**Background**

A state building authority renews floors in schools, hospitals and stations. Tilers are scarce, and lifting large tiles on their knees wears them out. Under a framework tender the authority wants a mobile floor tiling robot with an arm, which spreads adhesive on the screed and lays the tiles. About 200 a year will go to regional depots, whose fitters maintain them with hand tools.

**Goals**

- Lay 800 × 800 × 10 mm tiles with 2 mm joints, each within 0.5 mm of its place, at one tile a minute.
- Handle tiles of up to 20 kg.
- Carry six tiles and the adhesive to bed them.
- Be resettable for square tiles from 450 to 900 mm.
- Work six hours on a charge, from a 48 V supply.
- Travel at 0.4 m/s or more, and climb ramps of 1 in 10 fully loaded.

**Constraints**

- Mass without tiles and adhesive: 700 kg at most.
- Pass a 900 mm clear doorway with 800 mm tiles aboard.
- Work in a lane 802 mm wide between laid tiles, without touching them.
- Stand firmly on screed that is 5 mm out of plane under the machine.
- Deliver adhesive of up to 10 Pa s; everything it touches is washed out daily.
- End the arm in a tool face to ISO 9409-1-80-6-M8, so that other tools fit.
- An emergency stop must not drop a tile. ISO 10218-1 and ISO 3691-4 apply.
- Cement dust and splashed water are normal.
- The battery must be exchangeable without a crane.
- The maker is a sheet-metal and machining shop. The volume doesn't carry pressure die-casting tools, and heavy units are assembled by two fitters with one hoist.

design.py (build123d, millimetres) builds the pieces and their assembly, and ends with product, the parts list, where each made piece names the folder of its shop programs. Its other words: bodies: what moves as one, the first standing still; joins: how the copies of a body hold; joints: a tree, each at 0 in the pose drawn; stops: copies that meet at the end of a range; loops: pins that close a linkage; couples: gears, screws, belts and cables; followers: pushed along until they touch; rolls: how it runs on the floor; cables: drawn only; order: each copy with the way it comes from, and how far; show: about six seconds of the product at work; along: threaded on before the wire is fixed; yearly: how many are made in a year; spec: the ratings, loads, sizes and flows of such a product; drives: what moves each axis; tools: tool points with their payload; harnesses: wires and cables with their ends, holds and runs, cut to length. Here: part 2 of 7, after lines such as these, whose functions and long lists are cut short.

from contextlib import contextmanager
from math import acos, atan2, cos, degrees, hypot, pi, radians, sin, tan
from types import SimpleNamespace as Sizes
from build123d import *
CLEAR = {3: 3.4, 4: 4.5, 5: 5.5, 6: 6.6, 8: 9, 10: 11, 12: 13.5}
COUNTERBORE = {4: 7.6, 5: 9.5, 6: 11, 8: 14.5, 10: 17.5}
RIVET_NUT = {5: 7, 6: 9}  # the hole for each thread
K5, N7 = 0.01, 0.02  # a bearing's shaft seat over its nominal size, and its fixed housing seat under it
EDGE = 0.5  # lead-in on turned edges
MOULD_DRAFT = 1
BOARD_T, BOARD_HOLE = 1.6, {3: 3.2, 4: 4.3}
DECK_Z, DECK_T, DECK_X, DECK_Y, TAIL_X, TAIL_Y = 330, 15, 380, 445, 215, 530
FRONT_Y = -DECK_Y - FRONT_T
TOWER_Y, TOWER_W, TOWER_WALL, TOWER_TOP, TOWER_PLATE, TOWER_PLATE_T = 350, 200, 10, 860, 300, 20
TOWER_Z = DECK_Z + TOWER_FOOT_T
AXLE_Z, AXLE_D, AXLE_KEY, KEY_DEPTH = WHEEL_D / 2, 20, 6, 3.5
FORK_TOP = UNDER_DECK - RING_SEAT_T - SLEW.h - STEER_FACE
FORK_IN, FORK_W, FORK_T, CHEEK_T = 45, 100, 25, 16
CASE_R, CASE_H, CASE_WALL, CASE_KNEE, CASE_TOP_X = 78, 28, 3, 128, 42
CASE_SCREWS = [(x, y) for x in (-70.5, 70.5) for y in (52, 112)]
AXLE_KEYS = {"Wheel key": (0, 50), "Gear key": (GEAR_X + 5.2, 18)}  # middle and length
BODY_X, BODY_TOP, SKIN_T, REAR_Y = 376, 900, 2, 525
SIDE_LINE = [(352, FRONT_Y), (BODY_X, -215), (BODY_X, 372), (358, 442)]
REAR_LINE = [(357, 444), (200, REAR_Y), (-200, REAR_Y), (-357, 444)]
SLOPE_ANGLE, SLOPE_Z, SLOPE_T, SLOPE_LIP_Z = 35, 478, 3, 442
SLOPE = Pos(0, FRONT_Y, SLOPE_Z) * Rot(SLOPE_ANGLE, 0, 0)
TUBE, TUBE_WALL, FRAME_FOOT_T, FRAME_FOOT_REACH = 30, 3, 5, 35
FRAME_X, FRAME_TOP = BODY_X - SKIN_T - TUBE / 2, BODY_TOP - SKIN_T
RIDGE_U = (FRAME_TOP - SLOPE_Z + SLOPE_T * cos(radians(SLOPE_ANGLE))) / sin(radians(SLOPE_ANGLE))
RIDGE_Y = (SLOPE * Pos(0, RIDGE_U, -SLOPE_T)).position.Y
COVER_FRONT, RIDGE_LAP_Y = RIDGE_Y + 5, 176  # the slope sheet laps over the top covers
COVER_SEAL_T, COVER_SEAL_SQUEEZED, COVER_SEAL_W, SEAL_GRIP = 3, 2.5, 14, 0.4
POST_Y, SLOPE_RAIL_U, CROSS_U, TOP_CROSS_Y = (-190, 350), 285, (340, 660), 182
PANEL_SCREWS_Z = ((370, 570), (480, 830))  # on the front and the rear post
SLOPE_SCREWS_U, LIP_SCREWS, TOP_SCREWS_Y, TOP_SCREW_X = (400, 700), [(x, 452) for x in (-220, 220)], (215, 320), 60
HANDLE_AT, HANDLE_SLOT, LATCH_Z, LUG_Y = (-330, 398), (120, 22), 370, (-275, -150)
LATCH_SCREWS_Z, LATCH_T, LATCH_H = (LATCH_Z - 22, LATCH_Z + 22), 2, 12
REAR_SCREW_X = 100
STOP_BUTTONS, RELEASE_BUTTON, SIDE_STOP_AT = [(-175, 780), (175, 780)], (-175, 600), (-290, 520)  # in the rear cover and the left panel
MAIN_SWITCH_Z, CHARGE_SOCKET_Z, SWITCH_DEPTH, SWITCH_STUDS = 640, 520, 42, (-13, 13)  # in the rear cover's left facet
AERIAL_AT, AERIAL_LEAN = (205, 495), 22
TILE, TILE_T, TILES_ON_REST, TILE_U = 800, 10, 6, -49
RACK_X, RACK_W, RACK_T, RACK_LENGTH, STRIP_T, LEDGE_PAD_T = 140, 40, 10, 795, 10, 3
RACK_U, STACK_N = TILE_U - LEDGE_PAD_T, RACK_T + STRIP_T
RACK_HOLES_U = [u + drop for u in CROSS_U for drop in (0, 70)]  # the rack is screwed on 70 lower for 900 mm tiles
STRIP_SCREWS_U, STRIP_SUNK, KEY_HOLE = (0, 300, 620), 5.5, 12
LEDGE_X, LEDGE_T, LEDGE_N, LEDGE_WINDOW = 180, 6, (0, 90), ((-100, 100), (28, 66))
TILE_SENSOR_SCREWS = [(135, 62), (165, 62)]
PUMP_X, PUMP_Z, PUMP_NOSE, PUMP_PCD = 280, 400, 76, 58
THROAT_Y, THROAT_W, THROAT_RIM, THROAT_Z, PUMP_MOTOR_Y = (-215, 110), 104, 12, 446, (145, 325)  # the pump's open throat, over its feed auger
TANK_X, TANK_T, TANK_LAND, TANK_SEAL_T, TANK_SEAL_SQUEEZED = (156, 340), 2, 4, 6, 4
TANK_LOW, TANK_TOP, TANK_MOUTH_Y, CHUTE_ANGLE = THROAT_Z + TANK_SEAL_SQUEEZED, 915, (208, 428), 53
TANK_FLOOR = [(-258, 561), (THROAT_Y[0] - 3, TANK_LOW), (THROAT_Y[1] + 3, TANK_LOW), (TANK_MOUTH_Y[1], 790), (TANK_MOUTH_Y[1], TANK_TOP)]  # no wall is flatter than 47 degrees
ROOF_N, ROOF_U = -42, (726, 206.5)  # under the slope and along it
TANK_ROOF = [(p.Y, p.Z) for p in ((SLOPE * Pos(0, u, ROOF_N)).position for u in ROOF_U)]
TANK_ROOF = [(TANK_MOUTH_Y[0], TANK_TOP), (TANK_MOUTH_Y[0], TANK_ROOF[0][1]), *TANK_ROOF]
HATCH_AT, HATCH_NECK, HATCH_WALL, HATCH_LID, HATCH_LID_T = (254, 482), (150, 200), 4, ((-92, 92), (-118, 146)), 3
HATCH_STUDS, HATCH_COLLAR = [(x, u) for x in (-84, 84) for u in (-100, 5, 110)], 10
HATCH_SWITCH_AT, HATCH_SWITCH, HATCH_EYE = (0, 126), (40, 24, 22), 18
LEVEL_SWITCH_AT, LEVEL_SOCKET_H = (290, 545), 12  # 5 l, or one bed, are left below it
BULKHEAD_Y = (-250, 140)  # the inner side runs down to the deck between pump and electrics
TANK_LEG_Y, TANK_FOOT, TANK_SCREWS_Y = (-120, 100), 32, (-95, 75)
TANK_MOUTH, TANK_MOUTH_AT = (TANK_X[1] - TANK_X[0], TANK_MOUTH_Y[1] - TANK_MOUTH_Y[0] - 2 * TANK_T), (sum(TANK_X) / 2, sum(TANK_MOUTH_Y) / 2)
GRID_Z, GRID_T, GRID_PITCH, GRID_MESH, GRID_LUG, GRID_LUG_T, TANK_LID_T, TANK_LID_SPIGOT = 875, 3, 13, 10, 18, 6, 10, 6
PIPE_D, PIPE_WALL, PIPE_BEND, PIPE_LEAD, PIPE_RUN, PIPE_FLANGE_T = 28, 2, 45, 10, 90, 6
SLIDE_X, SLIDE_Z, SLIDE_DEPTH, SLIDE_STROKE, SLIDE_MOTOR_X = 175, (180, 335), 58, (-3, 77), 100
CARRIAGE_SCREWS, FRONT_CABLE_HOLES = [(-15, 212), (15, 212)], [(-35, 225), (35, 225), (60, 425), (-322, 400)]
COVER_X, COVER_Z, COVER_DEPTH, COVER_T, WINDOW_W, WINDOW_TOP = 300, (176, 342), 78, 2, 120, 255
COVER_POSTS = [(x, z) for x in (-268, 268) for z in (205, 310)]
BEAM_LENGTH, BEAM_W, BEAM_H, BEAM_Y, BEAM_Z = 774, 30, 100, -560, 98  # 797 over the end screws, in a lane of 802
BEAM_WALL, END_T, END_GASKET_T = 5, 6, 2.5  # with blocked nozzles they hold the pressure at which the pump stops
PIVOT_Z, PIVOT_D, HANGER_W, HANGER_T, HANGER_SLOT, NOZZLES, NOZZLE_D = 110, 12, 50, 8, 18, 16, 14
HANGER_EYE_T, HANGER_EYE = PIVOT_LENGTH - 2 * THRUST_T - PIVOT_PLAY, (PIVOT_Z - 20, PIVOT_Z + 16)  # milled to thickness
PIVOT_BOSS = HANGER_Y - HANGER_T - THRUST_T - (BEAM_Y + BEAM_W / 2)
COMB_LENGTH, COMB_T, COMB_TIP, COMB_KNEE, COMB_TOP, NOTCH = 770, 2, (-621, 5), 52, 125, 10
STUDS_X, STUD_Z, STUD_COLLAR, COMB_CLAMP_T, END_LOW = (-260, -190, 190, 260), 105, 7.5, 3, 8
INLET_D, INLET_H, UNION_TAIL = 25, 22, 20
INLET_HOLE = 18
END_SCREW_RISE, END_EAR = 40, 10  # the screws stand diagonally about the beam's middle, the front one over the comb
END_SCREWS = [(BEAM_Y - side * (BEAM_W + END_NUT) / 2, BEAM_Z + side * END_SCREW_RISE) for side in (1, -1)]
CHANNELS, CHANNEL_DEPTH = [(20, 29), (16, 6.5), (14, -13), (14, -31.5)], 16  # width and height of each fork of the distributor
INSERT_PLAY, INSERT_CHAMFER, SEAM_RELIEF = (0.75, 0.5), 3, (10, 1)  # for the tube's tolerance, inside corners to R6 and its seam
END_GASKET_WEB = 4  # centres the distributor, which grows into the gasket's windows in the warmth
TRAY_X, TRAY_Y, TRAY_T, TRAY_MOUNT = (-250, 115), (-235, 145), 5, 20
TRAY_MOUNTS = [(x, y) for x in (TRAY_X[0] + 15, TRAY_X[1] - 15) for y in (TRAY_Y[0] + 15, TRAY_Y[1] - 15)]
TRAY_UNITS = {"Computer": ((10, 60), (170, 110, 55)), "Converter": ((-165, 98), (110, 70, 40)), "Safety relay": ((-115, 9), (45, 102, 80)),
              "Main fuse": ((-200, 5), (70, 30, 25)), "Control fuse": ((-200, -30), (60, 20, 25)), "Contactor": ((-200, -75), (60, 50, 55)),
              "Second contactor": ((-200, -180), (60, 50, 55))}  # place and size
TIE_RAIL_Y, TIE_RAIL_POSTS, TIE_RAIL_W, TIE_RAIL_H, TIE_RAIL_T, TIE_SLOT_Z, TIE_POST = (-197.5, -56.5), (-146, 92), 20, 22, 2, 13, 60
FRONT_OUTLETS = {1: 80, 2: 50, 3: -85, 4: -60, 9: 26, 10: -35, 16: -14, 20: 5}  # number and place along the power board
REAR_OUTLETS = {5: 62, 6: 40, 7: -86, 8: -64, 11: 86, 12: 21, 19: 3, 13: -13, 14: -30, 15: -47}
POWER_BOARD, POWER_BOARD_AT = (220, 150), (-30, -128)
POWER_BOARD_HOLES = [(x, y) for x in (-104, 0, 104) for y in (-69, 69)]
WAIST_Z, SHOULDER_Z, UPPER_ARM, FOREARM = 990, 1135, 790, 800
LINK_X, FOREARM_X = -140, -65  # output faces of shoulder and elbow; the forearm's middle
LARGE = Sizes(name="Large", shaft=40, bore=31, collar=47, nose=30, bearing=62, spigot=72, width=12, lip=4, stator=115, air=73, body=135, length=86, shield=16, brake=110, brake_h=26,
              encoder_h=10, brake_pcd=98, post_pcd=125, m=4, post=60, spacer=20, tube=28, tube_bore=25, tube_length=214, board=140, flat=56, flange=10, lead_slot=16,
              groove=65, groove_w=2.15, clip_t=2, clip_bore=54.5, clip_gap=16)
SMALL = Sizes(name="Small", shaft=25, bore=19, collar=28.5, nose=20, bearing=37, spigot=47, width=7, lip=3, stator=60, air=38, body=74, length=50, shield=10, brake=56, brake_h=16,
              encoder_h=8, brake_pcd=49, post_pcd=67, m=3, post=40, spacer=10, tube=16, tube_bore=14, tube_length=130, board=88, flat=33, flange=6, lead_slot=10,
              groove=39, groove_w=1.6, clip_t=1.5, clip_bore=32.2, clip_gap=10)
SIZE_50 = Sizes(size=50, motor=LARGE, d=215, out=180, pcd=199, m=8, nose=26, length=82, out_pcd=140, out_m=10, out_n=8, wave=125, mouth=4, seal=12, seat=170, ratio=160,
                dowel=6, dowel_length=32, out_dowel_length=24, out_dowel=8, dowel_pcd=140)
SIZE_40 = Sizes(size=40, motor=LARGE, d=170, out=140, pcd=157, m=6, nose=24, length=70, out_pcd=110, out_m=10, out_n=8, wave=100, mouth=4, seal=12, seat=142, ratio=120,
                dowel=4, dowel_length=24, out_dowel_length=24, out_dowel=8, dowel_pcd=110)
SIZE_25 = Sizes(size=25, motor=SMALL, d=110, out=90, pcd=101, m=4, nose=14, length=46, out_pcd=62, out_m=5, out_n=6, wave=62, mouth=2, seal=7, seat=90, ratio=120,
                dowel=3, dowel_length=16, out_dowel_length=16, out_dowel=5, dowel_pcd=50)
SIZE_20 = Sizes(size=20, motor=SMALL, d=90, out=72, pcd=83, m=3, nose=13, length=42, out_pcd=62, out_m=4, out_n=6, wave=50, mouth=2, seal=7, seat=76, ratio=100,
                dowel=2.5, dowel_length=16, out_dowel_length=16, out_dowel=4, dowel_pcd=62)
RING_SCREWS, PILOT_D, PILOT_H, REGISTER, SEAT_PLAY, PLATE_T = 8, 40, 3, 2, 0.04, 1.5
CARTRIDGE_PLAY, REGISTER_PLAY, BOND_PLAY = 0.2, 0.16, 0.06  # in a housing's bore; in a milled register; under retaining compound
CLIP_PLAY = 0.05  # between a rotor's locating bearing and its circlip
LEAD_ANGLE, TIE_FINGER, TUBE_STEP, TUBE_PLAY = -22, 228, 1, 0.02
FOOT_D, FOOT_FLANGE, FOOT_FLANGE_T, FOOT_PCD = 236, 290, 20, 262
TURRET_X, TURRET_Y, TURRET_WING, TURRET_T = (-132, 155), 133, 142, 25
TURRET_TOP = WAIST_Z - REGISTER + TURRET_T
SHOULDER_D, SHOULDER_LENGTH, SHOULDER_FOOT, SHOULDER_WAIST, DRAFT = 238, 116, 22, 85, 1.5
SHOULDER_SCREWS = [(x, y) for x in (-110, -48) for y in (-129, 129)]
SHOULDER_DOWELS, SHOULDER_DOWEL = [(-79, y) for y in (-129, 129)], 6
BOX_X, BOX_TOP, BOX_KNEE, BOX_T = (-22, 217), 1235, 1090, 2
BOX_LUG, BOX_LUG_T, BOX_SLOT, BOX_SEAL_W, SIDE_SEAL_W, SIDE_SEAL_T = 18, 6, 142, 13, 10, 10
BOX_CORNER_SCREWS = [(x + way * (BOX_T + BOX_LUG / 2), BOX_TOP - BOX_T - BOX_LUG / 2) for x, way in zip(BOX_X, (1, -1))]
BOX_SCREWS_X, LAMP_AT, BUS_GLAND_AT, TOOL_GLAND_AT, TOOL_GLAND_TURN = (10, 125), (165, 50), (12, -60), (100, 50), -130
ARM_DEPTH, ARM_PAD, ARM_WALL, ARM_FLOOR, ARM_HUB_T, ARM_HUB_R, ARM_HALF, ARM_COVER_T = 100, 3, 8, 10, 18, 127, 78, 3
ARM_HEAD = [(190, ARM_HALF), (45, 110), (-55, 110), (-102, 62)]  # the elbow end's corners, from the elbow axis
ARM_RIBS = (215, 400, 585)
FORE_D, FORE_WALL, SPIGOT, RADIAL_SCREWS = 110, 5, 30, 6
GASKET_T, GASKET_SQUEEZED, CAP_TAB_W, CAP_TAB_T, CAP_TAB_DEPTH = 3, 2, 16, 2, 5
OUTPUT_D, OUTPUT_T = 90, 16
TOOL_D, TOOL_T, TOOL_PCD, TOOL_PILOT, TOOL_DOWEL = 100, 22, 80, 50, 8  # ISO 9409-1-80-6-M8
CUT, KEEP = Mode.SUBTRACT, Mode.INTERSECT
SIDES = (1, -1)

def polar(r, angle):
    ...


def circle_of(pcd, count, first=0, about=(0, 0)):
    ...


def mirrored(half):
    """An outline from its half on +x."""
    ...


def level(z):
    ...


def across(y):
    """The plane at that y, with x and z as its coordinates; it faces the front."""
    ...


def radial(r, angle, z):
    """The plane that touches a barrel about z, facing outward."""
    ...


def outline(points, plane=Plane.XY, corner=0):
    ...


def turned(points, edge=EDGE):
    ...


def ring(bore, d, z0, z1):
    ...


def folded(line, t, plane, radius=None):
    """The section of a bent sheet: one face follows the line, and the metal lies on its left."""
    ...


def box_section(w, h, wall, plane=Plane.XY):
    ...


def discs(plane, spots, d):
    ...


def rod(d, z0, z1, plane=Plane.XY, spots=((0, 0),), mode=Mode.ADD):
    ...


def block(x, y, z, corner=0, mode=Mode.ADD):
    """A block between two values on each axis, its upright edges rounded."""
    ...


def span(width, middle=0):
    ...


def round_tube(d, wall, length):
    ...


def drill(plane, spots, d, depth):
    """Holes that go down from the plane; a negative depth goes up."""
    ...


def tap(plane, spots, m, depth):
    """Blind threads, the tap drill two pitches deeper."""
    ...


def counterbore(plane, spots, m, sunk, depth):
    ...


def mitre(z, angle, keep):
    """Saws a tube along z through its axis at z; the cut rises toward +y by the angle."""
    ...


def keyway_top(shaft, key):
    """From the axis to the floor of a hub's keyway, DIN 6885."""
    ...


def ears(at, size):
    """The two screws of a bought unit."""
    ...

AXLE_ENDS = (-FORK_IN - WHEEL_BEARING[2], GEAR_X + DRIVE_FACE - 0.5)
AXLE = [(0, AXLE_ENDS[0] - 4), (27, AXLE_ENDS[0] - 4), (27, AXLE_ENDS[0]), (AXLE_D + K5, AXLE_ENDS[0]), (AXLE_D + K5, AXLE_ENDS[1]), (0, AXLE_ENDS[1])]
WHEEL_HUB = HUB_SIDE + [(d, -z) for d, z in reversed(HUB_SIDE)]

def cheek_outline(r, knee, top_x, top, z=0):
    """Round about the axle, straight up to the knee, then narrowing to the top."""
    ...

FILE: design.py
def make_gear_case():
    top, inside = FORK_TOP - AXLE_Z - 2, CASE_H - CASE_WALL
    with BuildPart() as case:
        extrude(cheek_outline(CASE_R, CASE_KNEE, CASE_TOP_X, top), CASE_H, taper=MOULD_DRAFT)
        fillet(case.edges().group_by(Axis.Z)[-1], 4)
        with BuildSketch():
            add(cheek_outline(CASE_R - CASE_WALL, CASE_KNEE - 1, CASE_TOP_X - 2, top - CASE_WALL))
            for x, y in CASE_SCREWS:
                SlotCenterPoint((1.2 * x, y), (x, y), 12, mode=CUT)
        extrude(amount=inside, taper=MOULD_DRAFT, mode=CUT)
        extrude(discs(level(CASE_WALL), CASE_SCREWS, COUNTERBORE[4]), inside, taper=-MOULD_DRAFT, mode=CUT)
        drill(level(CASE_WALL), CASE_SCREWS, CLEAR[4], CASE_WALL)
    return case.part


def make_axle():
    with BuildPart() as axle:
        revolve(turned(AXLE))
        tap(level(AXLE_ENDS[1]), [(0, 0)], 6, 14)
        for middle, length in AXLE_KEYS.values():
            with BuildSketch(radial(AXLE_D / 2 - KEY_DEPTH, 0, middle)):
                SlotOverall(length, AXLE_KEY)
            extrude(amount=AXLE_KEY, mode=CUT)
    return axle.part


def make_wheel_hub():
    with BuildPart() as hub:
        revolve(turned(WHEEL_HUB))
        block((0, keyway_top(AXLE_D, AXLE_KEY)), span(AXLE_KEY), span(2 * FORK_IN), mode=CUT)
    return hub.part


# ================================================================ body frame and covers
POST_FOOT = DECK_Z + FRAME_FOOT_T
FRONT_POST = SLOPE_Z + (POST_Y[0] - FRONT_Y) * tan(radians(SLOPE_ANGLE)) - (SLOPE_T + TUBE) / cos(radians(SLOPE_ANGLE)) - POST_FOOT
REAR_POST = FRAME_TOP - TUBE - POST_FOOT
RIDGE_SETBACK = TUBE / 2 * tan(radians(SLOPE_ANGLE / 2))
SLOPE_RAIL = (SLOPE_RAIL_U, RIDGE_U - RIDGE_SETBACK)
TOP_RAIL = (RIDGE_Y + RIDGE_SETBACK, POST_Y[1] + TUBE / 2 + 5)
CROSS_HALF = FRAME_X - TUBE / 2
TUBE_SIDE, TUBE_TOP = Plane.YZ.offset(TUBE / 2), across(-TUBE / 2)  # a rail's -y wall lies uppermost


def make_front_post():
    with BuildPart() as post:
        extrude(box_section(TUBE, TUBE, TUBE_WALL), FRONT_POST + TUBE)
        mitre(FRONT_POST, SLOPE_ANGLE, Keep.BOTTOM)
        drill(TUBE_SIDE, [(0, z - POST_FOOT) for z in PANEL_SCREWS_Z[0]], RIVET_NUT[5], TUBE)
    return post.part


def make_rear_post():
    with BuildPart() as post:
        extrude(box_section(TUBE, TUBE, TUBE_WALL), REAR_POST)
        for heights, d in ((PANEL_SCREWS_Z[1], RIVET_NUT[5]), ([LATCH_Z], RIVET_NUT[6]), (LATCH_SCREWS_Z, 11)):
            drill(TUBE_SIDE, [(0, z - POST_FOOT) for z in heights], d, TUBE)
    return post.part


def make_slope_rail():
    with BuildPart() as rail:
        extrude(box_section(TUBE, TUBE, TUBE_WALL, level(SLOPE_RAIL[0])), RIDGE_U)
        mitre(SLOPE_RAIL[1], -SLOPE_ANGLE / 2, Keep.BOTTOM)
        drill(TUBE_TOP, [(0, u) for u in SLOPE_SCREWS_U], RIVET_NUT[5], TUBE_WALL)
    return rail.part


def make_top_rail():
    with BuildPart() as rail:
        extrude(box_section(TUBE, TUBE, TUBE_WALL), TOP_RAIL[1])
        mitre(TOP_RAIL[0], SLOPE_ANGLE / 2, Keep.TOP)
        drill(TUBE_TOP, [(0, y) for y in TOP_SCREWS_Y], RIVET_NUT[5], TUBE_WALL)
    return rail.part


def make_cross_tube():
    with BuildPart() as tube:
        extrude(box_section(TUBE, TUBE, TUBE_WALL), CROSS_HALF, both=True)
        drill(TUBE_TOP, [(0, side * RACK_X) for side in SIDES], RIVET_NUT[6], TUBE_WALL)
        drill(TUBE_TOP, [(0, side * TOP_SCREW_X) for side in SIDES], RIVET_NUT[5], TUBE_WALL)
    return tube.part


def make_frame_foot():
    with BuildPart() as foot:
        block(span(TUBE), (-22, FRAME_FOOT_REACH + 14), (0, FRAME_FOOT_T), 3)
        drill(level(FRAME_FOOT_T), [(0, 0), (0, FRAME_FOOT_REACH)], CLEAR[8], FRAME_FOOT_T)
    return foot.part


def on_panel(y, z, side=1):
    """The plane of a side panel's outer face at that place, its x along the panel."""
    a, b = next((Vector(a), Vector(b)) for a, b in zip(SIDE_LINE, SIDE_LINE[1:]) if a[1] <= y <= b[1])
    way = (b - a).normalized()
    return Plane((side * (a.X + (y - a.Y) * way.X / way.Y), y, z), x_dir=(way.X, side * way.Y, 0), z_dir=(side * way.Y, -way.X, 0))


def make_right_panel():
    with BuildPart() as panel:
        extrude(folded(SIDE_LINE, SKIN_T, level(DECK_Z)), FRAME_TOP - DECK_Z - 0.5)
        split(bisect_by=Plane(SLOPE).offset(-SLOPE_T - 1), keep=Keep.BOTTOM)
        with BuildSketch(on_panel(*HANDLE_AT)):
            SlotOverall(*HANDLE_SLOT)
        extrude(amount=-SKIN_T, mode=CUT)
        drill(on_panel(*HANDLE_AT), [(side * (HANDLE_SLOT[0] / 2 + 7), 0) for side in SIDES], 3, SKIN_T)
        drill(Plane.YZ.offset(BODY_X), [(POST_Y[0], z) for z in PANEL_SCREWS_Z[0]] + [(POST_Y[1], z) for z in PANEL_SCREWS_Z[1]], CLEAR[5], SKIN_T)
        drill(Plane.YZ.offset(BODY_X), [(POST_Y[1], z) for z in (LATCH_Z, *LATCH_SCREWS_Z)], RIVET_NUT[5], SKIN_T)
    return panel.part


def make_left_panel():
    with BuildPart() as panel:
        mirror(make_right_panel(), Plane.YZ)
        drill(on_panel(*SIDE_STOP_AT, -1), [(0, 0)], 22.5, SKIN_T)
    return panel.part


def make_panel_lug():
    with BuildPart() as lug:
        block(span(26), (0, 32), (0, SKIN_T), 4)
    return lug.part


REAR_SCREWS = [(side * REAR_SCREW_X, z) for side in SIDES for z in (TOWER_Z + TOWER_PLATE_T / 2, TOWER_TOP - TOWER_PLATE_T / 2)]


def on_facet(z):
    """The middle of the rear cover's left facet, its x level."""
    a, b = (Vector(*corner, z) for corner in REAR_LINE[2:])
    return Plane((a + b) / 2, x_dir=a - b, z_dir=(b - a).cross(Vector(0, 0, 1)))


def make_rear_cover():
    with BuildPart() as cover:
        extrude(folded(REAR_LINE, SKIN_T, level(DECK_Z)), FRAME_TOP - DECK_Z - 0.5)
        drill(across(REAR_Y), REAR_SCREWS, CLEAR[5], -SKIN_T)
        drill(across(REAR_Y), [*STOP_BUTTONS, RELEASE_BUTTON], 22.5, -SKIN_T)  # IEC 60947-5-1
        drill(on_facet(MAIN_SWITCH_Z), [(0, 0)], 22.5, SKIN_T)
        drill(on_facet(CHARGE_SOCKET_Z), [(0, 0)], 25.5, SKIN_T)
    return cover.part


def make_left_top_cover():
    with BuildPart() as cover:
        extrude(outline([(0.5, COVER_FRONT), (BODY_X, COVER_FRONT), SIDE_LINE[2], *REAR_LINE[:2], (0.5, REAR_Y)]), SKIN_T)
        drill(level(SKIN_T), [(0, TOWER_Y)], FOOT_D + 6, SKIN_T)
        drill(level(SKIN_T), [(FRAME_X, y) for y in TOP_SCREWS_Y] + [(TOP_SCREW_X, TOP_CROSS_Y)], CLEAR[5], SKIN_T)
    return cover.part


def make_right_top_cover():
    with BuildPart() as cover:
        add(make_left_top_cover())
        block(span(TANK_MOUTH[0] + 8, TANK_MOUTH_AT[0]), span(TANK_MOUTH[1] + 8, TANK_MOUTH_AT[1]), (0, SKIN_T), 2, CUT)
        drill(level(SKIN_T), [AERIAL_AT], 22.5, SKIN_T)
    return cover.part


def make_cover_seal():
    """Lies on a top cover: under the slope sheet's lap, against its twin along the middle seam, and round the arm's foot."""
    with BuildPart() as seal:
        with BuildSketch():
            front, lap = RIDGE_LAP_Y - COVER_SEAL_W, RIDGE_LAP_Y
            add(outline([(-SEAL_GRIP / 2, front), (BODY_X, front), (BODY_X, lap), (COVER_SEAL_W, lap), (COVER_SEAL_W, REAR_Y), (-SEAL_GRIP / 2, REAR_Y)]))
            with Locations((0, TOWER_Y)):
                Circle(FOOT_D / 2 + COVER_SEAL_W)
                Circle(FOOT_D / 2 - SEAL_GRIP, mode=CUT)
        extrude(amount=COVER_SEAL_T)
        split(bisect_by=Plane.YZ.offset(-SEAL_GRIP / 2), keep=Keep.TOP)
    return seal.part


def make_mouth_seal():
    """Grips the tank's mouth and closes the gap to the top cover."""
    with BuildPart() as seal:
        block(*(span(size + 24) for size in TANK_MOUTH), (0, COVER_SEAL_T), 8)
        block(*(span(size + 2 * (TANK_T - SEAL_GRIP)) for size in TANK_MOUTH), (0, COVER_SEAL_T), mode=CUT)
    return seal.part


HATCH = SLOPE * Pos(*HATCH_AT)


def make_slope_sheet():
    lap = BODY_TOP + COVER_SEAL_SQUEEZED + SLOPE_T
    nose, ridge = FRONT_Y - SLOPE_T, FRONT_Y + (lap - SLOPE_Z) / tan(radians(SLOPE_ANGLE))
    crease_u = (SIDE_LINE[1][1] - FRONT_Y) / cos(radians(SLOPE_ANGLE))
    with BuildPart() as sheet:
        extrude(folded([(RIDGE_LAP_Y, lap), (ridge, lap), (nose, SLOPE_Z - SLOPE_T * tan(radians(SLOPE_ANGLE))), (nose, SLOPE_LIP_Z)], SLOPE_T, Plane.YZ), BODY_X, both=True)
        extrude(outline(mirrored([(SIDE_LINE[0][0], -50), (SIDE_LINE[0][0], 20), (BODY_X, crease_u), (BODY_X, RIDGE_U + 50)]), Plane(SLOPE)), 50, both=True, mode=KEEP)
        drill(Plane(SLOPE), [(side * FRAME_X, u) for side in SIDES for u in SLOPE_SCREWS_U], CLEAR[5], SLOPE_T)
        drill(Plane(SLOPE), [(side * RACK_X, u) for side in SIDES for u in CROSS_U], CLEAR[6], SLOPE_T)
        drill(across(nose), LIP_SCREWS, CLEAR[5], SLOPE_T)
        extrude(hatch_outline(0, 2), -SLOPE_T, mode=CUT)
        drill(Plane(HATCH), [HATCH_SWITCH_AT], HATCH_EYE + 1, SLOPE_T)
        drill(Plane(HATCH), ears(HATCH_SWITCH_AT, HATCH_SWITCH), 4, SLOPE_T)
    return sheet.part


def make_tile_rail():
    with BuildPart() as rail:
        block(span(RACK_W), (RACK_U, RACK_U + RACK_LENGTH), span(RACK_T))
        drill(level(RACK_T / 2), [(0, u) for u in RACK_HOLES_U], CLEAR[6], RACK_T)
        drill(level(RACK_T / 2), [(0, u) for u in STRIP_SCREWS_U], 5, RACK_T)
    return rail.part


def make_tile_strip():
    with BuildPart() as strip:
        block(span(RACK_W), (RACK_U + 8, RACK_U + RACK_LENGTH), (0, STRIP_T))
        counterbore(level(STRIP_T), [(0, u) for u in STRIP_SCREWS_U], 5, STRIP_SUNK, STRIP_T)
        drill(level(STRIP_T), [(0, u) for u in RACK_HOLES_U], KEY_HOLE, STRIP_T)
    return strip.part


def make_tile_ledge():
    with BuildPart() as ledge:
        block(span(2 * LEDGE_X), LEDGE_N, (0, LEDGE_T), 8)
        block(*LEDGE_WINDOW, (0, LEDGE_T), 6, CUT)
        drill(level(LEDGE_T), TILE_SENSOR_SCREWS, 4, LEDGE_T)
    return ledge.part


def make_ledge_pad():
    """Every tile's edge bears on it, so that none chips or slides sideways."""
    with BuildPart() as pad:
        Box(2 * LEDGE_X - 16, TILES_ON_REST * TILE_T + 5, LEDGE_PAD_T)
    return pad.part


def make_electrics_tray():
    with BuildPart() as tray:
        block(TRAY_X, TRAY_Y, (0, TRAY_T), 8)
        drill(level(TRAY_T), TRAY_MOUNTS, CLEAR[6], TRAY_T)
        drill(level(TRAY_T), [spot for unit in TRAY_UNITS.values() for spot in ears(*unit)], 4, TRAY_T)
        drill(Plane((*POWER_BOARD_AT, TRAY_T)), POWER_BOARD_HOLES, 3, TRAY_T)
        drill(level(TRAY_T), [(x, y) for x in TIE_RAIL_POSTS for y in TIE_RAIL_Y], 5, TRAY_T)
    return tray.part


def tie_rail(outlets, side):
    """An angle over a row of the power board's outlets, with two slots for each cable's tie."""
    (left, right), face = TIE_RAIL_POSTS, side * TIE_RAIL_W / 2
    with BuildPart() as rail:
        extrude(folded([(-face, 0), (face, 0), (face, TIE_RAIL_H)][::side], TIE_RAIL_T, Plane.YZ.offset(left - 7)), right - left + 14)
        with BuildSketch(across(face)):
            with Locations(*[(x, TIE_SLOT_Z) for outlet in outlets.values() for x in span(9, POWER_BOARD_AT[0] + outlet)]):
                SlotOverall(9, 3, rotation=90)
        extrude(amount=TIE_RAIL_T, both=True, mode=CUT)
        drill(level(TIE_RAIL_T), [(x, 0) for x in TIE_RAIL_POSTS], CLEAR[5], TIE_RAIL_T)
    return rail.part


def make_front_tie_rail():
    return tie_rail(FRONT_OUTLETS, 1)


def make_rear_tie_rail():
    return tie_rail(REAR_OUTLETS, -1)


def plain_board(size, holes):
    with BuildPart() as board:
        block(span(size[0]), span(size[1]), (0, BOARD_T))
        drill(level(BOARD_T), holes, BOARD_HOLE[3], BOARD_T)
    return board.part


def make_power_board():
    return plain_board(POWER_BOARD, POWER_BOARD_HOLES)


# ================================================================ adhesive system
def throat_outline(z, inset):
    (front, rear), (left, right) = THROAT_Y, span(THROAT_W - 2 * inset, PUMP_X)
    return outline([(left, front + inset), (right, front + inset), (right, rear - inset), (left, rear - inset)], level(z), 6)


def hatch_outline(n, margin, place=HATCH):
    """The neck's outside, so much wider all round."""
    with BuildSketch(Plane(place).offset(n)) as sketch:
        RectangleRounded(*(size + 2 * margin for size in HATCH_NECK), 1.5 * HATCH_WALL + margin)
    return sketch.sketch


def on_tank_back(x, z):
    """The outside of the floor's rear slope."""
    foot, knee = (Vector(x, *corner) for corner in TANK_FLOOR[2:4])
    return Plane(foot + (knee - foot) * ((z - foot.Z) / (knee.Z - foot.Z)), x_dir=(1, 0, 0), z_dir=(knee - foot).cross(Vector(1, 0, 0)))


def make_tank_floor():
    with BuildPart() as floor:
        extrude(folded(TANK_FLOOR, TANK_T, Plane.YZ.offset(TANK_X[0])), TANK_MOUTH[0])
        extrude(throat_outline(TANK_LOW, THROAT_RIM), TANK_T, mode=CUT)
        drill(on_tank_back(*LEVEL_SWITCH_AT), [(0, 0)], 21.5, TANK_T)
    return floor.part


def make_tank_seal():
    with BuildPart() as seal:
        extrude(throat_outline(0, 0), TANK_SEAL_T)
        extrude(throat_outline(0, THROAT_RIM), TANK_SEAL_T, mode=CUT)
    return seal.part


def make_tank_roof():
    with BuildPart() as roof:
        extrude(folded(TANK_ROOF, TANK_T, Plane.YZ.offset(TANK_X[0])), TANK_MOUTH[0])
        extrude(hatch_outline(ROOF_N, -HATCH_WALL), 2 * TANK_T, both=True, mode=CUT)
    return roof.part


def tank_side(leg):
    """Stands at x = 0 and runs down to the deck as the tank's leg. Its weld land ends under the mouth, whose corners are welded flush for the seal."""
    _, (neck, shoulder), (ridge, _), (nose, nose_z) = TANK_ROOF
    (_, (front, low), (back, _), (rear, knee), _), land = TANK_FLOOR, TANK_LAND
    under = lambda y: low - land + max(0, (y - back - 2) * (knee - low) / (rear - back), (front - 3 - y) * (nose_z - low) / (front - nose))
    belly = [[(back + 2, low - land)] * (leg[1] < back), [(front - 3, low - land)] * (leg[0] > front)]
    edge = [(leg[0], DECK_Z), (leg[1], DECK_Z), (leg[1], under(leg[1])), *belly[0], (rear + land, knee - 2), (rear + land, GRID_Z), (rear, GRID_Z + 2 * land), (rear, TANK_TOP),
            (neck, TANK_TOP), (neck, GRID_Z + 2 * land), (neck - land, GRID_Z), (neck - land, shoulder + land), (ridge - 1, shoulder + land), (nose - land, nose_z + 1),
            *belly[1], (leg[0], under(leg[0]))]
    with BuildPart() as side:
        extrude(folded([(0, TANK_TOP), (0, DECK_Z), (TANK_FOOT, DECK_Z)], TANK_T, Plane.XZ), DECK_Y, both=True)
        extrude(outline(edge, Plane.YZ), TANK_FOOT, mode=KEEP)
        drill(level(DECK_Z), [(TANK_FOOT - 10, y) for y in TANK_SCREWS_Y], CLEAR[6], -TANK_T)
    return side.part


def make_outer_tank_side():
    return tank_side(TANK_LEG_Y)


def make_inner_tank_side():
    with BuildPart() as side:
        mirror(tank_side(BULKHEAD_Y), Plane.YZ)
    return side.part


def make_hatch_neck():
    with BuildPart() as neck:
        extrude(box_section(*HATCH_NECK, HATCH_WALL), ROOF_N)
    return neck.part


def make_hatch_gasket():
    """Seals the lid to the neck's rim and to the slope sheet round it."""
    with BuildPart() as gasket:
        block(*HATCH_LID, (0, TANK_SEAL_T), 10)
        extrude(hatch_outline(0, -HATCH_WALL, Location()), TANK_SEAL_T, mode=CUT)
        drill(level(TANK_SEAL_T), HATCH_STUDS, HATCH_COLLAR + 0.5, TANK_SEAL_T)
    return gasket.part


def make_hatch_lid():
    with BuildPart() as cap:
        block(*HATCH_LID, (0, HATCH_LID_T), 10)
        drill(level(HATCH_LID_T), HATCH_STUDS, CLEAR[6], HATCH_LID_T)
    return cap.part


CHUTE_X = PUMP_X - THROAT_W / 2 + THROAT_RIM - TANK_T


def make_tank_chute():
    """Slopes from the inner side down to the throat; its x is the robot's y."""
    slant = (CHUTE_X - TANK_X[0]) / cos(radians(CHUTE_ANGLE))

    def on_wall(foot, top, up):
        run, rise = top[0] - foot[0], top[1] - foot[1]
        return foot[0] + (TANK_T + up * sin(radians(CHUTE_ANGLE))) * run / rise - TANK_T * hypot(run, rise) / rise * run / abs(run), up

    front, rear = (TANK_FLOOR[1], TANK_FLOOR[0]), TANK_FLOOR[2:4]
    with BuildPart() as chute:
        extrude(outline([on_wall(*front, 0), on_wall(*rear, 0), on_wall(*rear, slant), on_wall(*front, slant)], corner=3), TANK_T)
    return chute.part


GRID_SCREWS = [(x, 0) for x in span(TANK_MOUTH[0] - GRID_LUG)]


def tapped_lug(size, t):
    with BuildPart() as lug:
        block(span(size), span(size), (0, t), 2.5)
        drill(level(t), [(0, 0)], 5, t)
    return lug.part


def make_grid_lug():
    return tapped_lug(GRID_LUG, GRID_LUG_T)


def make_tank_grid():
    """Keeps hands from the auger; what passes its meshes also passes every channel and nozzle."""
    meshes = [spot for spot in GridLocations(GRID_PITCH, GRID_PITCH, 13, 15) if all((spot.position - Vector(screw)).length > GRID_MESH for screw in GRID_SCREWS)]
    with BuildPart() as grid:
        with BuildSketch():
            RectangleRounded(TANK_MOUTH[0] - 3, TANK_MOUTH[1] - 3, 4)
            with Locations(*meshes):
                RectangleRounded(GRID_MESH, GRID_MESH, 2, mode=CUT)
        extrude(amount=GRID_T)
        drill(level(GRID_T), GRID_SCREWS, CLEAR[5], GRID_T)
    return grid.part


def tank_lid_outline(z, margin):
    with BuildSketch(level(z)) as sketch:
        RectangleRounded(TANK_MOUTH[0] + 2 * margin, TANK_MOUTH[1] + 2 * margin, 5)
    return sketch.sketch


def make_tank_lid():
    with BuildPart() as cap:
        extrude(tank_lid_outline(0, 10), TANK_LID_T)
        extrude(tank_lid_outline(0, -0.5), -TANK_LID_SPIGOT)
        drill(level(TANK_LID_T), [(0, y) for y in span(60)], 22, TANK_LID_T + TANK_LID_SPIGOT)  # finger holes, which vent the tank too
    return cap.part


def make_pipe_flange():
    with BuildPart() as flange:
        rod(PUMP_NOSE, 0, PIPE_FLANGE_T)
        drill(level(PIPE_FLANGE_T), [(0, 0)], PIPE_D + 0.4, PIPE_FLANGE_T)
        drill(level(PIPE_FLANGE_T), circle_of(PUMP_PCD, 4, 45), CLEAR[6], PIPE_FLANGE_T)
    return flange.part


PIPE_SPIGOT = 34  # reaches through the front plate into the pump
PIPE_CHAMFER, PIPE_CONE_ANGLE = 0.8, 20  # leads the spigot into its O-ring, ISO 3601-2
PIPE_TIP = [(PIPE_D - 2 * PIPE_CHAMFER, -PIPE_SPIGOT), (PIPE_D, PIPE_CHAMFER / tan(radians(PIPE_CONE_ANGLE)) - PIPE_SPIGOT)]

def make_adhesive_pipe():
    rise = PIPE_LEAD + PIPE_BEND
    with BuildPart() as pipe:
        with BuildLine():
            FilletPolyline((0, 0, -PIPE_SPIGOT), (0, 0, rise), (-PIPE_BEND - PIPE_RUN, 0, rise), radius=PIPE_BEND)
        with BuildSketch(level(-PIPE_SPIGOT)):
            Circle(PIPE_D / 2)
            Circle(PIPE_D / 2 - PIPE_WALL, mode=CUT)
        sweep()
        chamfer(pipe.faces().sort_by(Axis.X)[0].outer_wire().edges(), PIPE_CHAMFER)
        revolve(turned([*PIPE_TIP, *[(PIPE_D + 2, z) for _, z in reversed(PIPE_TIP)]], 0), mode=CUT)
    return pipe.part


def make_spreader_beam():
    """The nozzle manifold: lies along z as the robot's x, with its +y wall on top."""
    with BuildPart() as beam:
        extrude(box_section(BEAM_W, BEAM_H, BEAM_WALL), BEAM_LENGTH / 2, both=True)
        drill(across(BEAM_H / 2), [(0, 0)], INLET_HOLE, -1.5 * BEAM_WALL)
        drill(across(-BEAM_H / 2), [(0, BEAM_LENGTH * ((k + 0.5) / NOZZLES - 0.5)) for k in range(NOZZLES)], NOZZLE_D, BEAM_WALL)
    return beam.part


INSERT = (BEAM_LENGTH, *(size - 2 * (BEAM_WALL + play) for size, play in zip((BEAM_H, BEAM_W), INSERT_PLAY)))


def distributor_channels():
    """(width, start, end) of each channel: four forks in turn, so that the way to every nozzle is equally long."""
    heights = [y for _, y in CHANNELS] + [-BEAM_H / 2]
    channels = [(CHANNELS[0][0], (0, BEAM_H / 2), (0, heights[0]))]
    for k, (width, y) in enumerate(CHANNELS):
        share = BEAM_LENGTH / 2 ** k
        for ends in (span(share / 2, share * (n + 0.5) - BEAM_LENGTH / 2) for n in range(2 ** k)):
            channels += [(width, (ends[0], y), (ends[1], y))] + [(width, (x, y), (x, heights[k + 1])) for x in ends]
    return channels


def make_distributor():
    """Fills the beam, whose wall closes its channels; it is pushed out through either end for washing."""
    with BuildPart() as insert:
        Box(*INSERT)
        chamfer(insert.edges().filter_by(Axis.Z, reverse=True), INSERT_CHAMFER)
        block(span(INSERT[0]), span(SEAM_RELIEF[0]), span(2 * SEAM_RELIEF[1], -INSERT[2] / 2), mode=CUT)
        with BuildSketch(level(INSERT[2] / 2)):
            for width, start, end in distributor_channels():
                SlotCenterPoint((Vector(start) + Vector(end)) / 2, end, width)
        extrude(amount=-CHANNEL_DEPTH, mode=CUT)
    return insert.part


def make_spreader_gasket():
    with BuildPart() as gasket:
        block(span(BEAM_W, BEAM_Y), span(BEAM_H, BEAM_Z), (0, END_GASKET_T), 4)
        for side in SIDES:
            window = BEAM_Z + side * END_GASKET_WEB / 2, BEAM_Z + side * (BEAM_H / 2 - BEAM_WALL)
            block(span(BEAM_W - 2 * BEAM_WALL, BEAM_Y), window, (0, END_GASKET_T), BEAM_WALL / 2, CUT)
    return gasket.part


def make_spreader_inlet():
    return round_tube(INLET_D, PIPE_WALL, INLET_H)


def make_spreader_end():
    front, rear, top = BEAM_Y - BEAM_W / 2 - 4, BEAM_Y + BEAM_W / 2 + 4, BEAM_Z + BEAM_H / 2 + 4
    ear, ear_low = (at - END_EAR for at in END_SCREWS[0])
    tip, low, tail, tail_top = COMB_TIP[0], END_LOW, -484, 68
    with BuildPart() as end:
        extrude(outline([(tip - 2, low), (tail, low), (tail, tail_top), (rear, tail_top), (rear, top), (ear, top), (ear, ear_low), (front, ear_low),
                         (front, COMB_KNEE + 4), (tip - 2, low + 7)], corner=2), END_T)
        drill(level(END_T), END_SCREWS, CLEAR[6], END_T)
    return end.part


PIVOT_BOSS_SECTION = ring(0, 24, 0, PIVOT_BOSS)


def make_pivot_boss():
    with BuildPart() as boss:
        revolve(turned(PIVOT_BOSS_SECTION))
        tap(level(PIVOT_BOSS), [(0, 0)], 10, 19)
    return boss.part


def make_comb():
    face = BEAM_Y - BEAM_W / 2 - COMB_T
    tip, knee = Vector(0, *COMB_TIP), Vector(0, face, COMB_KNEE)
    with BuildPart() as comb:
        extrude(folded([(face, COMB_TOP), (knee.Y, knee.Z), (tip.Y, tip.Z)], COMB_T, Plane.YZ), COMB_LENGTH / 2, both=True)
        with BuildSketch(Plane(tip, x_dir=(1, 0, 0), z_dir=Vector(1, 0, 0).cross(knee - tip))):
            with GridLocations(2 * NOTCH, 0, COMB_LENGTH // (2 * NOTCH), 1):
                Rectangle(NOTCH, 2 * NOTCH)
        extrude(amount=-COMB_T, mode=CUT)
        with BuildSketch(across(face)):
            with Locations(*[(x, STUD_Z) for x in STUDS_X]):
                SlotOverall(20, STUD_COLLAR + 1, rotation=90)
        extrude(amount=-COMB_T, mode=CUT)
    return comb.part


def make_comb_clamp():
    pitch = STUDS_X[1] - STUDS_X[0]
    with BuildPart() as strip:
        block(span(pitch + 30), span(28), (0, COMB_CLAMP_T), 4)
        drill(level(COMB_CLAMP_T), [(x, 0) for x in span(pitch)], CLEAR[6], COMB_CLAMP_T)
    return strip.part


def hanger_blank(slot):
    with BuildPart() as plate:
        block(span(HANGER_W), (HANGER_EYE[0], CARRIAGE_SCREWS[0][1] + 16), (0, HANGER_T), 10)
        drill(level(HANGER_T), CARRIAGE_SCREWS, CLEAR[6], HANGER_T)
        with BuildSketch(Plane((0, PIVOT_Z, 0))):
            SlotCenterToCenter(slot, PIVOT_D + 0.25) if slot else Circle((PIVOT_D + 0.25) / 2)
        extrude(amount=HANGER_T, mode=CUT)
    return plate.part


def hanger(slot):
    with BuildPart() as plate:
        add(hanger_blank(slot))
        block(span(HANGER_W), HANGER_EYE, (0, HANGER_T - HANGER_EYE_T), mode=CUT)
    return plate.part


def make_pivot_hanger():
    return hanger(0)


def make_slotted_hanger():
    return hanger(HANGER_SLOT)


def make_slide_cover():
    """Its face lies COVER_DEPTH out from the front plate; top and ends fold back, and the bottom is open."""
    (low, top), relief = COVER_Z, 2.5 * COVER_T
    with BuildPart() as cover:
        extrude(folded([(COVER_X, 0.5), (COVER_X, COVER_DEPTH), (-COVER_X, COVER_DEPTH), (-COVER_X, 0.5)], COVER_T, across(low)), low - top + relief)
        extrude(folded([(top, 0.5), (top, COVER_DEPTH), (low, COVER_DEPTH)], COVER_T, Plane.YZ), COVER_X - relief, both=True)
        for side in SIDES:
            block(span(WINDOW_W, side * SLIDE_X), (low - 10, WINDOW_TOP), (COVER_DEPTH - COVER_T, COVER_DEPTH), 5, CUT)
        drill(level(COVER_DEPTH), COVER_POSTS, CLEAR[5], COVER_T)
    return cover.part


# ================================================================ arm joints
# A joint's z runs from its output face to its cap; the motor's own z begins at the reducer's back.
def seat_z(gear):
    return gear.length + gear.motor.flange


def brake_z(motor):
    return motor.length + motor.shield


def encoder_top(motor):
    return brake_z(motor) + motor.brake_h + 2 * motor.encoder_h


def board_z(motor):
    return brake_z(motor) + motor.post


def cable_plate_z(motor):
    return board_z(motor) + BOARD_T + motor.spacer


def lead_z(motor):
    return motor.length - 2 * motor.lip - motor.lead_slot / 2 - 2


def ring_screws(gear):
    return circle_of(gear.pcd, RING_SCREWS, 180 / RING_SCREWS)


def output_screws(gear):
    return circle_of(gear.out_pcd, gear.out_n, 180 / gear.out_n)


def ring_dowels(gear):
    return [polar(gear.pcd / 2, angle) for angle in (90, 180)]


def output_dowels(gear):
    return circle_of(gear.dowel_pcd, 2)


def lead_way(motor, reach):
    """The ends of the slot that the stator's leads lie in, from so far off the axis out through the wall."""
    return polar(reach + motor.lead_slot / 2, LEAD_ANGLE), polar(motor.body / 2 + motor.lead_slot, LEAD_ANGLE)


def cut_lead_way(motor, reach, z0, z1):
    inner, outer = lead_way(motor, reach)
    with BuildSketch(level(z0)) as slot:
        SlotCenterPoint((Vector(inner) + Vector(outer)) / 2, outer, motor.lead_slot)
    extrude(slot.sketch, z1 - z0, mode=CUT)


def posts(motor):
    return circle_of(motor.post_pcd, 3, 60)


def brake_screws(motor):
    return circle_of(motor.brake_pcd, 3, 90)


def motor_housing_section(gear):
    m = gear.motor
    seat, shoulder = m.bearing - N7, m.lip + m.width
    floor, step = shoulder + m.lip / 2, shoulder + m.lip
    spigot, rim = m.spigot - SEAT_PLAY, gear.d - CARTRIDGE_PLAY
    return [(seat, -REGISTER), (spigot, -REGISTER), (spigot, 0), (rim, 0), (rim, m.flange), (m.body, m.flange), (m.body, m.length), (m.stator, m.length), (m.stator, step),
            (m.stator - 6, step), (m.stator - 6, floor), (m.bearing - 4, floor), (m.bearing - 4, shoulder), (seat, shoulder)]


def clip_groove(m):
    """Diameter and flanks of the circlip's groove, DIN 472."""
    flank = m.lip - CLIP_PLAY - m.clip_t
    return m.groove, flank, flank + m.groove_w


def motor_housing(gear):
    """The locating bearing lies between a shoulder and a circlip, as the wave generator's thrust turns round when the joint brakes."""
    m = gear.motor
    with BuildPart() as housing:
        revolve(turned(motor_housing_section(gear)))
        rod(*clip_groove(m), mode=CUT)
        drill(level(m.flange), ring_screws(gear), CLEAR[gear.m], m.flange)
        tap(level(m.length), circle_of(m.post_pcd, 3), m.m, 3 * m.m)
        drill(level(m.flange), ring_dowels(gear), gear.dowel, m.flange)
        cut_lead_way(m, m.stator / 2 - m.lead_slot, lead_z(m) - m.lead_slot / 2, m.length)
    return housing.part


def make_motor_housing_50():
    return motor_housing(SIZE_50)


def make_motor_housing_40():
    return motor_housing(SIZE_40)


def make_motor_housing_25():
    return motor_housing(SIZE_25)


def make_motor_housing_20():
    return motor_housing(SIZE_20)


def shield_section(m):
    spigot, floor = m.stator - SEAT_PLAY, m.width + 1
    return [(m.bearing, -m.lip), (spigot, -m.lip), (spigot, 0), (m.body, 0), (m.body, m.shield), (m.bearing - 4, m.shield), (m.bearing - 4, floor), (m.bearing, floor)]


def bearing_shield(m):
    with BuildPart() as shield:
        revolve(turned(shield_section(m)))
        drill(level(m.shield), circle_of(m.post_pcd, 3), CLEAR[m.m], m.shield)
        drill(level(m.shield), posts(m) + brake_screws(m), m.m, m.shield + m.lip)
        cut_lead_way(m, m.brake / 2, -m.lip, m.shield)
    return shield.part


def make_large_shield():
    return bearing_shield(LARGE)


def make_small_shield():
    return bearing_shield(SMALL)


def shaft_section(m):
    seat, end = m.shaft + K5, brake_z(m) + m.brake_h + m.encoder_h - 1
    return [(m.bore, -m.nose), (seat, -m.nose), (seat, 0), (m.collar, 0), (m.collar, m.lip), (seat, m.lip), (seat, end), (m.bore, end)]


def revolved(points, edge=EDGE):
    with BuildPart() as piece:
        revolve(turned(points, edge))
    return piece.part


def make_large_rotor_shaft():
    return revolved(shaft_section(LARGE))


def make_small_rotor_shaft():
    return revolved(shaft_section(SMALL))


def wire_tube_section(m):
    """From the encoder's end. Both seats are ground between centres, and the step bottoms on the reducer's output."""
    seat, body, step = m.tube - TUBE_PLAY, m.tube + TUBE_STEP, encoder_top(m) + m.nose + 2
    return [(m.tube_bore, 0), (seat, 0), (seat, m.encoder_h), (body, m.encoder_h), (body, step), (seat, step), (seat, m.tube_length), (m.tube_bore, m.tube_length)]


def make_large_wire_tube():
    return revolved(wire_tube_section(LARGE), 0)


def make_small_wire_tube():
    return revolved(wire_tube_section(SMALL), 0)


def driver_board(m):
    with BuildPart() as board:
        rod(m.board, 0, BOARD_T)
        split(bisect_by=Plane.YZ.offset(m.flat), keep=Keep.BOTTOM)
        drill(level(BOARD_T), [(0, 0)], m.tube, BOARD_T)
        drill(level(BOARD_T), posts(m), BOARD_HOLE[m.m], BOARD_T)
    return board.part


BUS_PLUGS = [(0, 50), (-26, -48)]
PLUG_PEGS = [(45.5, y) for y in span(21.7, -20.8)] + [(x, y) for middle, y in BUS_PLUGS for x in span(27.4, middle)]  # Mega-Fit headers


def make_large_driver_board():
    with BuildPart() as board:
        add(driver_board(LARGE))
        drill(level(BOARD_T), PLUG_PEGS, 3, BOARD_T)
    return board.part


def make_small_driver_board():
    return driver_board(SMALL)


def cable_plate(m):
    with BuildPart() as plate:
        with BuildSketch():
            Circle(m.tube / 2 + 4)
            with PolarLocations(m.post_pcd / 4, 3, 60):
                SlotCenterToCenter(m.post_pcd / 2, 2 * m.m + 1)
            if m is SMALL:
                SlotCenterPoint(polar(m.post_pcd / 5, TIE_FINGER), (0, 0), m.m + 2)
            Circle(m.tube / 2, mode=CUT)
        extrude(amount=PLATE_T)
        drill(level(PLATE_T), posts(m), CLEAR[m.m], PLATE_T)
    return plate.part


def make_large_cable_plate():
    return cable_plate(LARGE)


def make_small_cable_plate():
    return cable_plate(SMALL)


def flange_section(d, t, bore):
    pilot = PILOT_D - SEAT_PLAY
    return [*bore, (d, -t), (d, 0), (pilot, 0), (pilot, PILOT_H - 0.5), (bore[0][0], PILOT_H - 0.5)]


OUTPUT_FLANGE = flange_section(OUTPUT_D - SEAT_PLAY, OUTPUT_T, [(26, -OUTPUT_T)])
TOOL_FLANGE = flange_section(TOOL_D, TOOL_T, [(26, 6 - TOOL_T), (TOOL_PILOT, 6 - TOOL_T), (TOOL_PILOT, -TOOL_T)])
TOOL_SCREWS, TOOL_DOWEL_AT = circle_of(TOOL_PCD, 6), polar(TOOL_PCD / 2, 30)


def make_output_flange():
    with BuildPart() as flange:
        revolve(turned(OUTPUT_FLANGE))
        counterbore(level(-OUTPUT_T), output_screws(SIZE_25), SIZE_25.out_m, -6, -OUTPUT_T)
        drill(Plane.XY, output_dowels(SIZE_25), SIZE_25.out_dowel, OUTPUT_T)
        for k in range(RADIAL_SCREWS):
            tap(radial(OUTPUT_D / 2, 360 * k / RADIAL_SCREWS, -OUTPUT_T / 2), [(0, 0)], 5, 12)
    return flange.part


def make_tool_flange():
    face = level(-TOOL_T)
    with BuildPart() as flange:
        revolve(turned(TOOL_FLANGE))
        counterbore(face, output_screws(SIZE_20), SIZE_20.out_m, -10, -TOOL_T)
        drill(face, output_dowels(SIZE_20), SIZE_20.out_dowel, -TOOL_T)
        tap(face, TOOL_SCREWS, 8, -17)
        drill(face, [TOOL_DOWEL_AT], TOOL_DOWEL, -TOOL_T)
    return flange.part


def reducer_bore(gear, wall):
    """A housing's inside from its mouth to the back of the wall that the reducer is screwed to."""
    return [(gear.d + 2, gear.mouth), (gear.d, gear.mouth + 1), (gear.d, seat_z(gear)), (gear.seat, seat_z(gear)), (gear.seat, seat_z(gear) + wall)]


def reducer_threads(gear, wall):
    drill(level(seat_z(gear)), ring_screws(gear), gear.m, -wall)
    drill(level(seat_z(gear)), ring_dowels(gear), gear.dowel, -wall)


# ================================================================ arm links
FOOT_H = WAIST_Z - TOWER_TOP
FOOT_SEAT = 18
ARM_FOOT = [*reducer_bore(SIZE_50, FOOT_SEAT), (FOOT_D - 22, seat_z(SIZE_50) + FOOT_SEAT), (FOOT_D - 22, FOOT_H), (FOOT_FLANGE, FOOT_H),
            (FOOT_FLANGE, FOOT_H - FOOT_FLANGE_T), (FOOT_D, FOOT_H - FOOT_FLANGE_T), (FOOT_D, SIZE_50.mouth)]


def make_arm_foot():
    with BuildPart() as foot:
        revolve(turned(ARM_FOOT))
        reducer_threads(SIZE_50, FOOT_SEAT)
        drill(level(FOOT_H), circle_of(FOOT_PCD, 8), CLEAR[12], FOOT_FLANGE_T)
    return foot.part


TURRET_HALF = [(TURRET_X[0], TURRET_WING), (BOX_X[0] - 12, TURRET_WING), (BOX_X[0] - 3, TURRET_Y), (TURRET_X[1], TURRET_Y)]
TURRET_EDGE = TURRET_HALF + [(x, -y) for x, y in reversed(TURRET_HALF)]
TURRET_WAY, TURRET_TIES = 40, {"turret bus": (84, 14), "turret tool": (84, -14)}


def make_turret_plate():
    top = level(TURRET_T)
    with BuildPart() as plate:
        extrude(outline(TURRET_EDGE, corner=9), TURRET_T)
        drill(Plane.XY, [(0, 0)], SIZE_50.out + REGISTER_PLAY, -REGISTER)
        drill(top, [(0, 0)], TURRET_WAY, TURRET_T)
        counterbore(top, output_screws(SIZE_50), 10, 11, TURRET_T)
        drill(top, output_dowels(SIZE_50), SIZE_50.out_dowel, TURRET_T)
        drill(top, SHOULDER_SCREWS, 10, TURRET_T)
        drill(top, SHOULDER_DOWELS, SHOULDER_DOWEL, TURRET_T)
        tap(top, list(TURRET_TIES.values()), 5, 11)
        for side in SIDES:
            tap(across(side * TURRET_Y), [(x, TURRET_T / 2) for x in BOX_SCREWS_X], 5, -side * 12)
    return plate.part


SHOULDER_DROP = SHOULDER_Z - TURRET_TOP
SHOULDER_SEAT = SHOULDER_LENGTH - seat_z(SIZE_50)


def shoulder_outline(z, stock=0):
    """The pillow block across its axis, its sole on +x; it tapers from the back toward the mouth."""
    lean = (SHOULDER_LENGTH - z) * tan(radians(DRAFT))
    r, waist, wing = SHOULDER_D / 2 + 2 - lean, SHOULDER_WAIST - lean, TURRET_WING - lean
    pad = stock and stock - lean
    sole, instep, tangent = SHOULDER_DROP + pad, SHOULDER_DROP - SHOULDER_FOOT - pad, (r * r - waist * waist) ** 0.5
    with BuildSketch(level(z)) as sketch:
        with BuildLine():
            Polyline((tangent, waist), (instep, waist), (instep, wing), (sole, wing), (sole, -wing), (instep, -wing), (instep, -waist), (tangent, -waist))
            ThreePointArc((tangent, -waist), (-r, 0), (tangent, waist))
        make_face()
    return sketch.sketch


SHOULDER_CAST_STOCK, SHOULDER_PAD = 5, 119  # the feet keep their stock on top, but for a milled pad under the screws


def make_shoulder_housing():
    gear = SIZE_50
    with BuildPart() as housing:
        loft([shoulder_outline(z, SHOULDER_CAST_STOCK) for z in (gear.mouth, SHOULDER_LENGTH)], ruled=True)
        split(bisect_by=Plane.YZ.offset(SHOULDER_DROP), keep=Keep.BOTTOM)
        revolve(turned([(0, gear.mouth), *reducer_bore(gear, SHOULDER_SEAT), (0, SHOULDER_LENGTH)], 0), mode=CUT)
        reducer_threads(gear, SHOULDER_SEAT)
        for spots, d in ((SHOULDER_SCREWS, CLEAR[10]), (SHOULDER_DOWELS, SHOULDER_DOWEL)):
            drill(Plane.YZ.offset(SHOULDER_DROP), [(y, x - LINK_X) for x, y in spots], d, SHOULDER_FOOT)
        for side in SIDES:
            block(span(12, SHOULDER_DROP - SHOULDER_FOOT - 6), (side * SHOULDER_PAD, side * TURRET_WING), (0, SHOULDER_LENGTH), mode=CUT)
    return housing.part


BOX_LINE = [(TURRET_X[1] - 1, TURRET_TOP + 0.5), (BOX_X[1], BOX_KNEE), (BOX_X[1], BOX_TOP), (BOX_X[0], BOX_TOP)]
BOX_LOW = TURRET_TOP - TURRET_T + 2


def make_shoulder_box():
    with BuildPart() as box:
        extrude(folded(BOX_LINE, BOX_T, Plane.XZ), TURRET_Y, both=True)
        drill(level(BOX_TOP), [LAMP_AT], 22.5, BOX_T)
        drill(level(BOX_TOP), [BUS_GLAND_AT, TOOL_GLAND_AT], 25.5, BOX_T)
    return box.part


def make_shoulder_box_side():
    with BuildPart() as side:
        extrude(outline([(BOX_X[0], BOX_LOW), (BOX_LINE[0][0], BOX_LOW), *BOX_LINE], corner=2 * BOX_T), BOX_T)
        drill(level(BOX_T), [(x, TURRET_TOP - TURRET_T / 2) for x in BOX_SCREWS_X] + BOX_CORNER_SCREWS, CLEAR[5], BOX_T)
    return side.part


def box_inside(inset, top):
    """The shoulder box's opening at a side, so far in from its outside, as x and z; it stands on the turret plate."""
    (foot, sole), (front, knee) = BOX_LINE[:2]
    run, rise, low = front - foot, knee - sole, TURRET_TOP - BOX_T + inset
    slant = inset * hypot(run, rise)
    return [(BOX_X[0] + inset, low), (foot + ((low - sole) * run - slant) / rise, low), (front - inset, sole + ((front - inset - foot) * rise + slant) / run),
            (front - inset, top), (BOX_X[0] + inset, top)]


def make_shoulder_box_side_seal():
    """Glued to a side, it grips the box's inside and the lugs, and covers the turret plate's round corner."""
    roof = BOX_TOP - BOX_T
    with BuildPart() as seal:
        extrude(outline(box_inside(BOX_T - SEAL_GRIP, roof + SEAL_GRIP)), SIDE_SEAL_T)
        extrude(outline(box_inside(BOX_T + SIDE_SEAL_W, roof - BOX_LUG - SIDE_SEAL_W)), SIDE_SEAL_T, mode=CUT)
        for (x, z), way in zip(BOX_CORNER_SCREWS, (-1, 1)):
            block((x - way * (BOX_LUG / 2 - SEAL_GRIP), x + way * BOX_LUG), (z - BOX_LUG / 2 + SEAL_GRIP, BOX_TOP + 1), (0, SIDE_SEAL_T), mode=CUT)
    return seal.part


def motor_arch(width):
    """Round over the shoulder's axis, and straight down to the turret plate."""
    with BuildSketch() as sketch:
        with BuildLine():
            Polyline((width / 2, 0), (width / 2, 0.5 - SHOULDER_DROP), (-width / 2, 0.5 - SHOULDER_DROP), (-width / 2, 0))
            ThreePointArc((-width / 2, 0), (0, width / 2), (width / 2, 0))
        make_face()
    return sketch.sketch


def make_shoulder_box_wall():
    """Closes the box toward the shoulder housing; its slot comes down over the motor."""
    with BuildPart() as wall:
        block(span(2 * TURRET_Y), (0.5 - SHOULDER_DROP, BOX_TOP - BOX_T - SHOULDER_Z), (0, BOX_T))
        extrude(motor_arch(BOX_SLOT), BOX_T, both=True, mode=CUT)
    return wall.part


def make_shoulder_box_seal():
    with BuildPart() as seal:
        extrude(motor_arch(BOX_SLOT + 2 * BOX_SEAL_W), GASKET_T, dir=(0, 0, 1))
        extrude(motor_arch(BOX_SLOT), GASKET_T, both=True, mode=CUT)
    return seal.part


def make_shoulder_box_lug():
    return tapped_lug(BOX_LUG, BOX_LUG_T)


# The upper arm lies along +x, from the shoulder axis; z = 0 is the face of both reducers, and it is open toward +z.
ARM_BACK = ARM_PAD - REGISTER
ARM_COVER_SCREWS = [(x, side * y) for side in SIDES for x, y in
                    [polar(ARM_HUB_R - 11, 150), polar(ARM_HUB_R - 11, 85), *[(x, ARM_HALF - 11) for x in ARM_RIBS], (UPPER_ARM - 30, 99), (UPPER_ARM + 91, 50)]]


def arm_outline(z, inset):
    with BuildSketch(level(z)) as sketch:
        side = [polar(ARM_HUB_R, 72), (190, ARM_HALF), *[(UPPER_ARM - x, y) for x, y in ARM_HEAD]]
        with BuildLine():
            FilletPolyline(*side, *[(x, -y) for x, y in reversed(side)], radius=22)
            ThreePointArc(polar(ARM_HUB_R, -72), (-ARM_HUB_R, 0), side[0])
        make_face()
        if inset:
            offset(amount=-inset, kind=Kind.INTERSECTION)
    return sketch.sketch
